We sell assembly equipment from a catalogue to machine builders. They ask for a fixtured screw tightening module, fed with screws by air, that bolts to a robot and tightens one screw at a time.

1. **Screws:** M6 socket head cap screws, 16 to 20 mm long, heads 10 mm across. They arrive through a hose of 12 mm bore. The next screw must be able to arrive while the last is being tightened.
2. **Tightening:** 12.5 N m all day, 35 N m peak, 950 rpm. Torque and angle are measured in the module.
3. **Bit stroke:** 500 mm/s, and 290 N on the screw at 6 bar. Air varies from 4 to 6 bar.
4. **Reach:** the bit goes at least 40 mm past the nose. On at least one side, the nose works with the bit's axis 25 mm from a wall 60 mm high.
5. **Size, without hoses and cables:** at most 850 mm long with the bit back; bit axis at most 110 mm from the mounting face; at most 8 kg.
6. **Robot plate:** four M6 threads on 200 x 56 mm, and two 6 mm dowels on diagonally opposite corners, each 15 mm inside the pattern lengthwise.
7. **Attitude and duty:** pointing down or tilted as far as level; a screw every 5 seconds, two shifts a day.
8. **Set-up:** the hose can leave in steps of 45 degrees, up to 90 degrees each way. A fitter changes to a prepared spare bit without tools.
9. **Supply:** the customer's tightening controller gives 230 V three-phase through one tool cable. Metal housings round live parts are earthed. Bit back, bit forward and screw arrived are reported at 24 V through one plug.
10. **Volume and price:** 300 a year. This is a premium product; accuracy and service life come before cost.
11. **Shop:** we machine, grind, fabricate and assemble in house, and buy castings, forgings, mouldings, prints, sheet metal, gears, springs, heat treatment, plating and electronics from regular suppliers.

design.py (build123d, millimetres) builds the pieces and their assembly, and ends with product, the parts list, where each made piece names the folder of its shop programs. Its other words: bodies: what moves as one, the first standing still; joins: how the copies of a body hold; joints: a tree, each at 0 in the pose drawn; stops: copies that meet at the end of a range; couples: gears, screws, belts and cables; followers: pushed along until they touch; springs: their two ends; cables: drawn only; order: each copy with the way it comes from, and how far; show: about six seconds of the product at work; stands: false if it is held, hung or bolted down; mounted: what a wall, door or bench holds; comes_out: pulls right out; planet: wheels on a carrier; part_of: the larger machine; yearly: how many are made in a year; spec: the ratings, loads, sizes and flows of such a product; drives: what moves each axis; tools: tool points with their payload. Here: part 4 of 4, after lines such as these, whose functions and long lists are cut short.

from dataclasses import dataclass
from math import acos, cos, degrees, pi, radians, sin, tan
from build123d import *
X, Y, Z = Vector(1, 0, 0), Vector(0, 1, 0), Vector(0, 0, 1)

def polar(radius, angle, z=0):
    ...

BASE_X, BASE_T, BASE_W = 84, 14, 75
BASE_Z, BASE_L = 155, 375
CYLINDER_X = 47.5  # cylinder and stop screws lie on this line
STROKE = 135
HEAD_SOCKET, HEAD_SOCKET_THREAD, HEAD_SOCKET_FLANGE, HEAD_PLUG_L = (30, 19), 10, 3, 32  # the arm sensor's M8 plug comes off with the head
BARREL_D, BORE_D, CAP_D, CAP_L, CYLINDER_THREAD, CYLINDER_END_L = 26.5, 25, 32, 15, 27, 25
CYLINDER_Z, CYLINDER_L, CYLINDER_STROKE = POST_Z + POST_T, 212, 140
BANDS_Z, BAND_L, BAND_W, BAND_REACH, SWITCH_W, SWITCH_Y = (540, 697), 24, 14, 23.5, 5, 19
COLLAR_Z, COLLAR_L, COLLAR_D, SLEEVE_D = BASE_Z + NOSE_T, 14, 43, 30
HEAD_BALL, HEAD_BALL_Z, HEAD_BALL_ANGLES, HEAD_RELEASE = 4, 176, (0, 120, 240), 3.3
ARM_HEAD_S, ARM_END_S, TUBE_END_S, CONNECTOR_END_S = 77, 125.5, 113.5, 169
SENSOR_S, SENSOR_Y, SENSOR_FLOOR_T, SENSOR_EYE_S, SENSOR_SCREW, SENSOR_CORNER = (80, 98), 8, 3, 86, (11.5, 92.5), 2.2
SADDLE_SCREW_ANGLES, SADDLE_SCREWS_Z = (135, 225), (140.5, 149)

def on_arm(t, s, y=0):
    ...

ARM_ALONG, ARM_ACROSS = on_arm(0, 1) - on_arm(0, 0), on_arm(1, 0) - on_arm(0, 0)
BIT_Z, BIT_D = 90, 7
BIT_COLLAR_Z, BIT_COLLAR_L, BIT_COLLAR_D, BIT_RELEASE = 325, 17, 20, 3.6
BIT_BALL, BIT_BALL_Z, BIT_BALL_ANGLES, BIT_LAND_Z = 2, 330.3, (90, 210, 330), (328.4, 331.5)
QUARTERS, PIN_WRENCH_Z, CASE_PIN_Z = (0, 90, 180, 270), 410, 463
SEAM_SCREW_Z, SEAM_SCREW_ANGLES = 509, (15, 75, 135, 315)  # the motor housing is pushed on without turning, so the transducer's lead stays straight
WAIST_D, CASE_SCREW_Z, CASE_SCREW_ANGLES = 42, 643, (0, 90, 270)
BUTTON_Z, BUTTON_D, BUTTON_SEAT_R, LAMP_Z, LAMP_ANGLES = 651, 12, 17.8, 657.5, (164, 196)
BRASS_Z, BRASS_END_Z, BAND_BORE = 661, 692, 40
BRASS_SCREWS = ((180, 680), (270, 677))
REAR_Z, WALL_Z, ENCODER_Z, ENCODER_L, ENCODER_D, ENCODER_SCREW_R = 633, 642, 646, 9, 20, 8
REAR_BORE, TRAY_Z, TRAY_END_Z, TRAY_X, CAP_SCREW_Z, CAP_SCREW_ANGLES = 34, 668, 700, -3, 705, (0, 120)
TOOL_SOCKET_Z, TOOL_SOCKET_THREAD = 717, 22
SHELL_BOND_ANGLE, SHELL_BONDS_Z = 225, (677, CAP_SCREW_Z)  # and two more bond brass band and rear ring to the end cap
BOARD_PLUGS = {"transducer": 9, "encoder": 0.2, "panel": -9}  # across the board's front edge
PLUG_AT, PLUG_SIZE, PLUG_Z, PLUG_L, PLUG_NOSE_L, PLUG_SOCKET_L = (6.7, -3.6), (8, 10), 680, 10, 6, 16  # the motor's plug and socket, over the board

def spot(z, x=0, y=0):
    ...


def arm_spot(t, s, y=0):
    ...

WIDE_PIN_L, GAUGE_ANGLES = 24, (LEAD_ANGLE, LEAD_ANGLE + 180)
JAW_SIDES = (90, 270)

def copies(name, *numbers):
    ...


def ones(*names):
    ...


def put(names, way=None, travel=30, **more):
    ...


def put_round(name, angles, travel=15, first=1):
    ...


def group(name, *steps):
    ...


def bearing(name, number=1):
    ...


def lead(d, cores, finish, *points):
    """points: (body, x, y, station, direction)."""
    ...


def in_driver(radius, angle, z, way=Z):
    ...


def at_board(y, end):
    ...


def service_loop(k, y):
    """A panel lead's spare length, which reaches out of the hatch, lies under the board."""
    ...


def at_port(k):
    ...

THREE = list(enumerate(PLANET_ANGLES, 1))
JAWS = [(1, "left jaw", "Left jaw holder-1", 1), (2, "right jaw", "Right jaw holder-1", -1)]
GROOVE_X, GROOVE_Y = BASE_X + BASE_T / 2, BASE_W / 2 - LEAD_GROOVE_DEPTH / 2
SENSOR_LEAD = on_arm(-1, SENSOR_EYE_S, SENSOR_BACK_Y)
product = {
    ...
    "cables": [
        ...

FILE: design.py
        lead(1.6, 4, "grey plastic", ("carriage", -3, -2, ENCODER_Z + ENCODER_L, (1, 0.7, 0.8)), ("carriage", 1.5, 1.5, BRASS_Z, (0.1, 0, 1)), at_board(BOARD_PLUGS["encoder"], -1)),
        lead(2, 10, "grey plastic", at_board(0, 1), in_driver(0, 0, TOOL_SOCKET_Z - 8)),
        lead(0.8, 2, "black plastic", in_driver(BUTTON_SEAT_R - 4.5, 180, BUTTON_Z + 2, (0.3, 0, 1)), in_driver(11.5, 180, BRASS_Z - 3, (0.4, 0.1, 1)), *service_loop(0, 4)),
        *[lead(0.8, 2, colour, in_driver(WAIST_D / 2 - 6.6, a, LAMP_Z, polar(-1, a)), *service_loop(k, 4)) for k, a, colour in zip((1, 2), LAMP_ANGLES, ("green plastic", "red plastic"))],
        lead(2, 3, "black rubber", ("frame", CYLINDER_X, -SWITCH_Y, BANDS_Z[0] - BAND_L / 2, -Z), ("frame", 59, -14.5, 517, (1, 0.7, -0.2)), ("frame", 74, 3, 526, (0.5, 0.6, 1)),
             ("frame", 87, 17, 539, (0.6, 1, 0.1)), ("frame", 95, 38, 534, (0.1, 1, -0.7)), ("frame", 95, 48, 521, (0, 0.4, -1)), at_port(1)),
        lead(2, 3, "black rubber", ("frame", CYLINDER_X, -SWITCH_Y, BANDS_Z[1] - BAND_L / 2, -Z), ("frame", 55, -13, 674, (1, 0.8, -1)), ("frame", 62.5, -2.5, 661, (0.2, 1, -1.2)), ("frame", 63, 7, 620, -Z),
             ("frame", 67, 9, 574, (0.3, 0.15, -1)), ("frame", 87, 23, 553, (0.7, 1, -0.5)), ("frame", 95, 45, 539, (0, 0.7, -1)), at_port(2)),
        lead(2, 3, "black rubber", ("arm", *SENSOR_LEAD, Y), ("arm", *on_arm(7, SENSOR_EYE_S + 3, 23), ARM_ACROSS + ARM_ALONG * 0.6), ("head", -16, 26, 117, X), ("head", 4, 25, 104, (0.5, -0.1, -1)),
             ("frame", 20, 22, 80, X), ("frame", *HEAD_SOCKET, 96, Z), ("frame", *HEAD_SOCKET, BASE_Z - HEAD_SOCKET_FLANGE - HEAD_PLUG_L, Z)),  # its loop lets the head turn through its whole range
        lead(2, 3, "black rubber", ("frame", *HEAD_SOCKET, BASE_Z + 12, Z), ("frame", 37, 26, COLLAR_Z + 7, X + Y), ("frame", 56, 35, COLLAR_Z, (1, 0.2, -0.4)),
             ("frame", BASE_X - 4, 39, COLLAR_Z - 3, (1, 0.1, 0.2)), ("frame", GROOVE_X, 39, BASE_Z + 27, Z), ("frame", GROOVE_X, GROOVE_Y, BASE_Z + 42, Z), ("frame", GROOVE_X, GROOVE_Y, 455, Z),
             ("frame", GROOVE_X, 40, 472, (0, 0.4, 1)), ("frame", 95, 48, 488, (0, 0.3, 1)), at_port(0)),
    ],
    "order": [
        put("Base-1"),
        put(copies("Carrier dowel", 2), X), put(copies("Carrier screw", 4), -X), put(copies("Plate dowel", 3), -X),
        put(copies("Rail stop", 2), -X), put(copies("Rail stop screw", 2), -X),
        put("Rail-1", -X), put(copies("Rail screw", 4), -X),
        group("guide block", put(["Guide block-1", *copies("Block seal", 2)]), put(copies("Seal screw", 2), -Z, 15), put(copies("Seal screw", 3, 4), Z, 15), put("Grease nipple-1", Z, 15)),
        put("@guide block", Z, 165),
        put("Sensor distributor-1", -X), put(copies("Junction screw", 2), -X, 35),
        group("cylinder", put(ones("Cylinder body", "Cylinder rod")), put("Cylinder plate-1", -Z, 60), put("Cylinder nut-1", -Z, 45), put("Rod nut-1", -Z, 20), put("Floating head-1", -Z, 15),
              put(copies("Throttle", 2), Y), *[put(c, in_place="opened") for c in copies("Switch band", 2)], put(copies("Cylinder switch", 2), -Y, 15), put(copies("Switch screw", 2), X, 25)),
        put("@cylinder", -X, 50), put(copies("Plate screw", 3, 4), X),
        group("carriage", put("Carriage-1"), put(copies("Carriage dowel", 2), -X), put("Driver plate-1", -X), put(copies("Carriage screw", 2), X, 50),
              put("Rod coupler-1", Z), put(copies("Coupler screw", 2), Z), put("Stop screw-2", -Z, 40)),
        put("@carriage", -X, 70), put(copies("Push screw", 2), Y, 10), put(copies("Block screw", 4), -X),
        group("driver",
              put("Gear housing-1"), put("Flange dowel-1", -Z), put("Bearing plate-1", Z, 70), *put_round("Case pin", QUARTERS),
              group("output shaft", put("Output shaft-1"), put(bearing("Pilot"), Z),
                    *[step for k, a in THREE for step in (
                        put(copies("Thrust washer", k, k + 3), polar(1, a), 15),
                        group(f"wide planet {k}", put(f"Wide planet-{k}"), put(f"Needle cage-{k}", -Z, 10), put(f"Needle cage-{k + 3}", Z, 10)), put(f"@wide planet {k}", polar(1, a), 15))],
                    put(copies("Wide planet pin", 3), Z), put(bearing("Cage"), -Z, 110)),
              put("@output shaft", Z, 170), put(bearing("Front"), -Z, 50), put("Shaft circlip-1", -Z, 45),
              group("bearing ring", put("Bearing ring-1"), put("Shaft seal-1", -Z, 12)), put("@bearing ring", -Z, 45),
              group("transducer", put("Ring gear-1"), *put_round("Strain gauge", GAUGE_ANGLES, 5)), put("@transducer", Z, 60),  # it is calibrated, with its lead on, before it goes in
              group("first stage", put("First carrier-1"),
                    *[step for k, _ in THREE for step in (
                        group(f"narrow planet {k}", put(f"Narrow planet pin-{k}"), *[put(c, -Z, 15) for c in (f"Needle cage-{k + 6}", f"Narrow planet-{k}", f"Thrust washer-{k + 6}")]),
                        put(f"@narrow planet {k}", Z, 10))]),
              put("@first stage", Z, 65),
              group("rotor", put("Rotor shaft-1"), put("Rotor magnets-1", Z, 125), put(bearing("Tail"), Z, 25),
                    group("front shield", put("Front shield-1"), put(bearing("Rotor"), Z, 15), put("Bore circlip-1", Z, 10)), put("@front shield", -Z, 30)),
              put("@rotor", Z, 30),
              group("stator", put("Motor housing-1"), group("winding", put("Stator-1"), put("Winding sleeve-1", -Z, 12), put("Winding sleeve-2", Z, 12)), put("@winding", Z, 145)),
              put("@stator", Z, 160), *put_round("Seam screw", SEAM_SCREW_ANGLES),
              group("rear housing", put("Rear housing-1"), put("Preload washer-1", -Z, 12)), put("@rear housing", Z, 35),
              *put_round("Case screw", CASE_SCREW_ANGLES), put("Earth washer-2", Y, 10), put("Bond screw-1", Y, 15), put(ones("Encoder reader", "Encoder hub"), Z, 70), put(copies("Encoder screw", 2), Z, 75),
              put("Button-1", -X, 15), *put_round("Lamp", LAMP_ANGLES),
              group("end cap", put("End cap-1"), put("Tool socket-1", Z), *[put(c, -Z, 40) for c in ones("Earth washer", "Earth lug", "Earth screw")],
                    put("Tool board-1", path=[list(X * 0.5), list(-Z * 35)]), group("plug bridge", put("Plug bridge-1"), put("Motor socket-1", -Z, 18)), put("@plug bridge", X, 20),
                    put(copies("Board screw", 2), X)),
              put("@end cap", Z, 50), put("Motor plug-1", path=[list(-Z * (PLUG_NOSE_L + 0.5)), list(X * 20)]), put("Brass band-1", Z, 70), put("Rear ring-1", Z, 40),
              *put_round("Cap screw", CAP_SCREW_ANGLES), put("Earth washer-3", Y, 10), put("Bond screw-2", Y, 15),
              *put_round("Earth washer", [SHELL_BOND_ANGLE] * 2, 10, 4), *put_round("Shell screw", [SHELL_BOND_ANGLE] * 2), *put_round("Band screw", [a for a, _ in BRASS_SCREWS])),
        put("@driver", path=[list(Z * 32), list(-X * 60)]), put(copies("Flange screw", 3), -Z),
        group("coupling", put("Output adapter-1"), put("Collar spring-1", -Z, 20), *put_round("Bit ball", BIT_BALL_ANGLES, 6), put("Bit collar-1", -Z), put("Snap ring-1", -Z, 15)),
        put("@coupling", -Z, 15), put("Cross pin-1", -X, 16),
        put("Nose plate-1", -X), put(copies("Plate screw", 2), X), put(copies("Foot screw", 2), -X), put("Head socket-1", -Z, 15),
        group("stop", put("Stop screw-1"), put("Stop nut-1", -Z, 20)), put("@stop", Z, 15),
        put("Index sleeve-1", -Z, 35), put("Retaining ring-2", Z, 22), put("Index screw-1", Y, 15), *put_round("Head ball", HEAD_BALL_ANGLES, 6),
        put("Head collar-1", Z, 20), put("Wave spring-1", Z, 15), put("Retaining ring-1", Z, 10),
        group("bit string", put("Bit-1"), put("Bit adapter-1", Z), put("Bit sleeve-1", -Z, 260)),
        put("@bit string", -Z, 210, aside={"Bit collar-1": list(Z * BIT_RELEASE), **{f"Bit ball-{k}": list(polar(0.52, a)) for k, a in enumerate(BIT_BALL_ANGLES, 1)}}),
        group("head",
              put("Head body-1"), put("Guide bush-1", Z, 100), put("Head key-1", Z, 40),
              put("Arm holder-1", -X), *put_round("Saddle screw", [a for a in SADDLE_SCREW_ANGLES for _ in SADDLE_SCREWS_Z], 10), put("Arm spring-1", -ARM_ACROSS, 15),
              group("arm", put("Arm head-1"), put("Feed tube-1", -ARM_ALONG, 40), put("Tube screw-1", Y, 15), put("Screw sensor-1", Y, 15), put("Sensor screw-1", -ARM_ACROSS, 15),
                    put("Hose connector-1", ARM_ALONG, 15), put("Fork plate-1", -ARM_ACROSS, 15), put(copies("Fork screw", 2), ARM_ALONG, 12)),
              put("@arm", -ARM_ACROSS, 35), put("Pivot pin-3", Y, 25),
              *[step for k, body, holder, s in JAWS for step in (
                  group(body, put(holder), put(f"Jaw-{k}", -Z, 10), put(copies("Jaw pin", 2 * k - 1, 2 * k), s * Y, 18)), put(f"@{body}", s * Y, 25))],
              put(copies("Pivot pin", 2), -X), *put_round("Jaw spring", JAW_SIDES, 18), *put_round("Spring plug", JAW_SIDES)),
        put("@head", -Z, 100, aside={"Head collar-1": list(Z * HEAD_RELEASE), **{f"Head ball-{k}": list(polar(1.1, a)) for k, a in enumerate(HEAD_BALL_ANGLES, 1)}}),
        put("Head plug-1", -Z, 10), put(copies("Sensor plug", 3), Y, 10),
    ],
    "show": [
        {"move": {"stroke": 45, "spindle": 360}, "seconds": 0.8},
        {"move": {"stroke": 115, "spindle": 900}, "seconds": 1},
        {"move": {"stroke": STROKE, "spindle": 2160}, "seconds": 1.6, "steady": True},
        {"move": {"stroke": 0}, "seconds": 1},
        {"move": {"index screw": 1080}, "seconds": 0.3},
        {"move": {"index": 45}, "seconds": 0.6},
        {"move": {"index": 0}, "seconds": 0.6},
        {"move": {"index screw": 0}, "seconds": 0.3},
    ],
    "stands": False,
    "mounted": ["Base-1", *copies("Carrier screw", 4)],
    "part_of": "screwdriving robot",
    "spec": {  # the cell's guard keeps hands from the bit and the carriage
        "volts": 230,
        "grams": 6500,
        "size": [None, None, CYLINDER_Z + CYLINDER_L + CYLINDER_END_L],
        "flows": [{"of": "air", "bar": 4, "in": arm_spot(0, CONNECTOR_END_S - 2), "out": spot(2), "bore": 5}],
        "loads": [{"joint": "spindle", "newton_metres": 35}, {"on": "Bit-1", "newtons": 290, "way": list(Z), "at": spot(BIT_Z)}],
    },
}
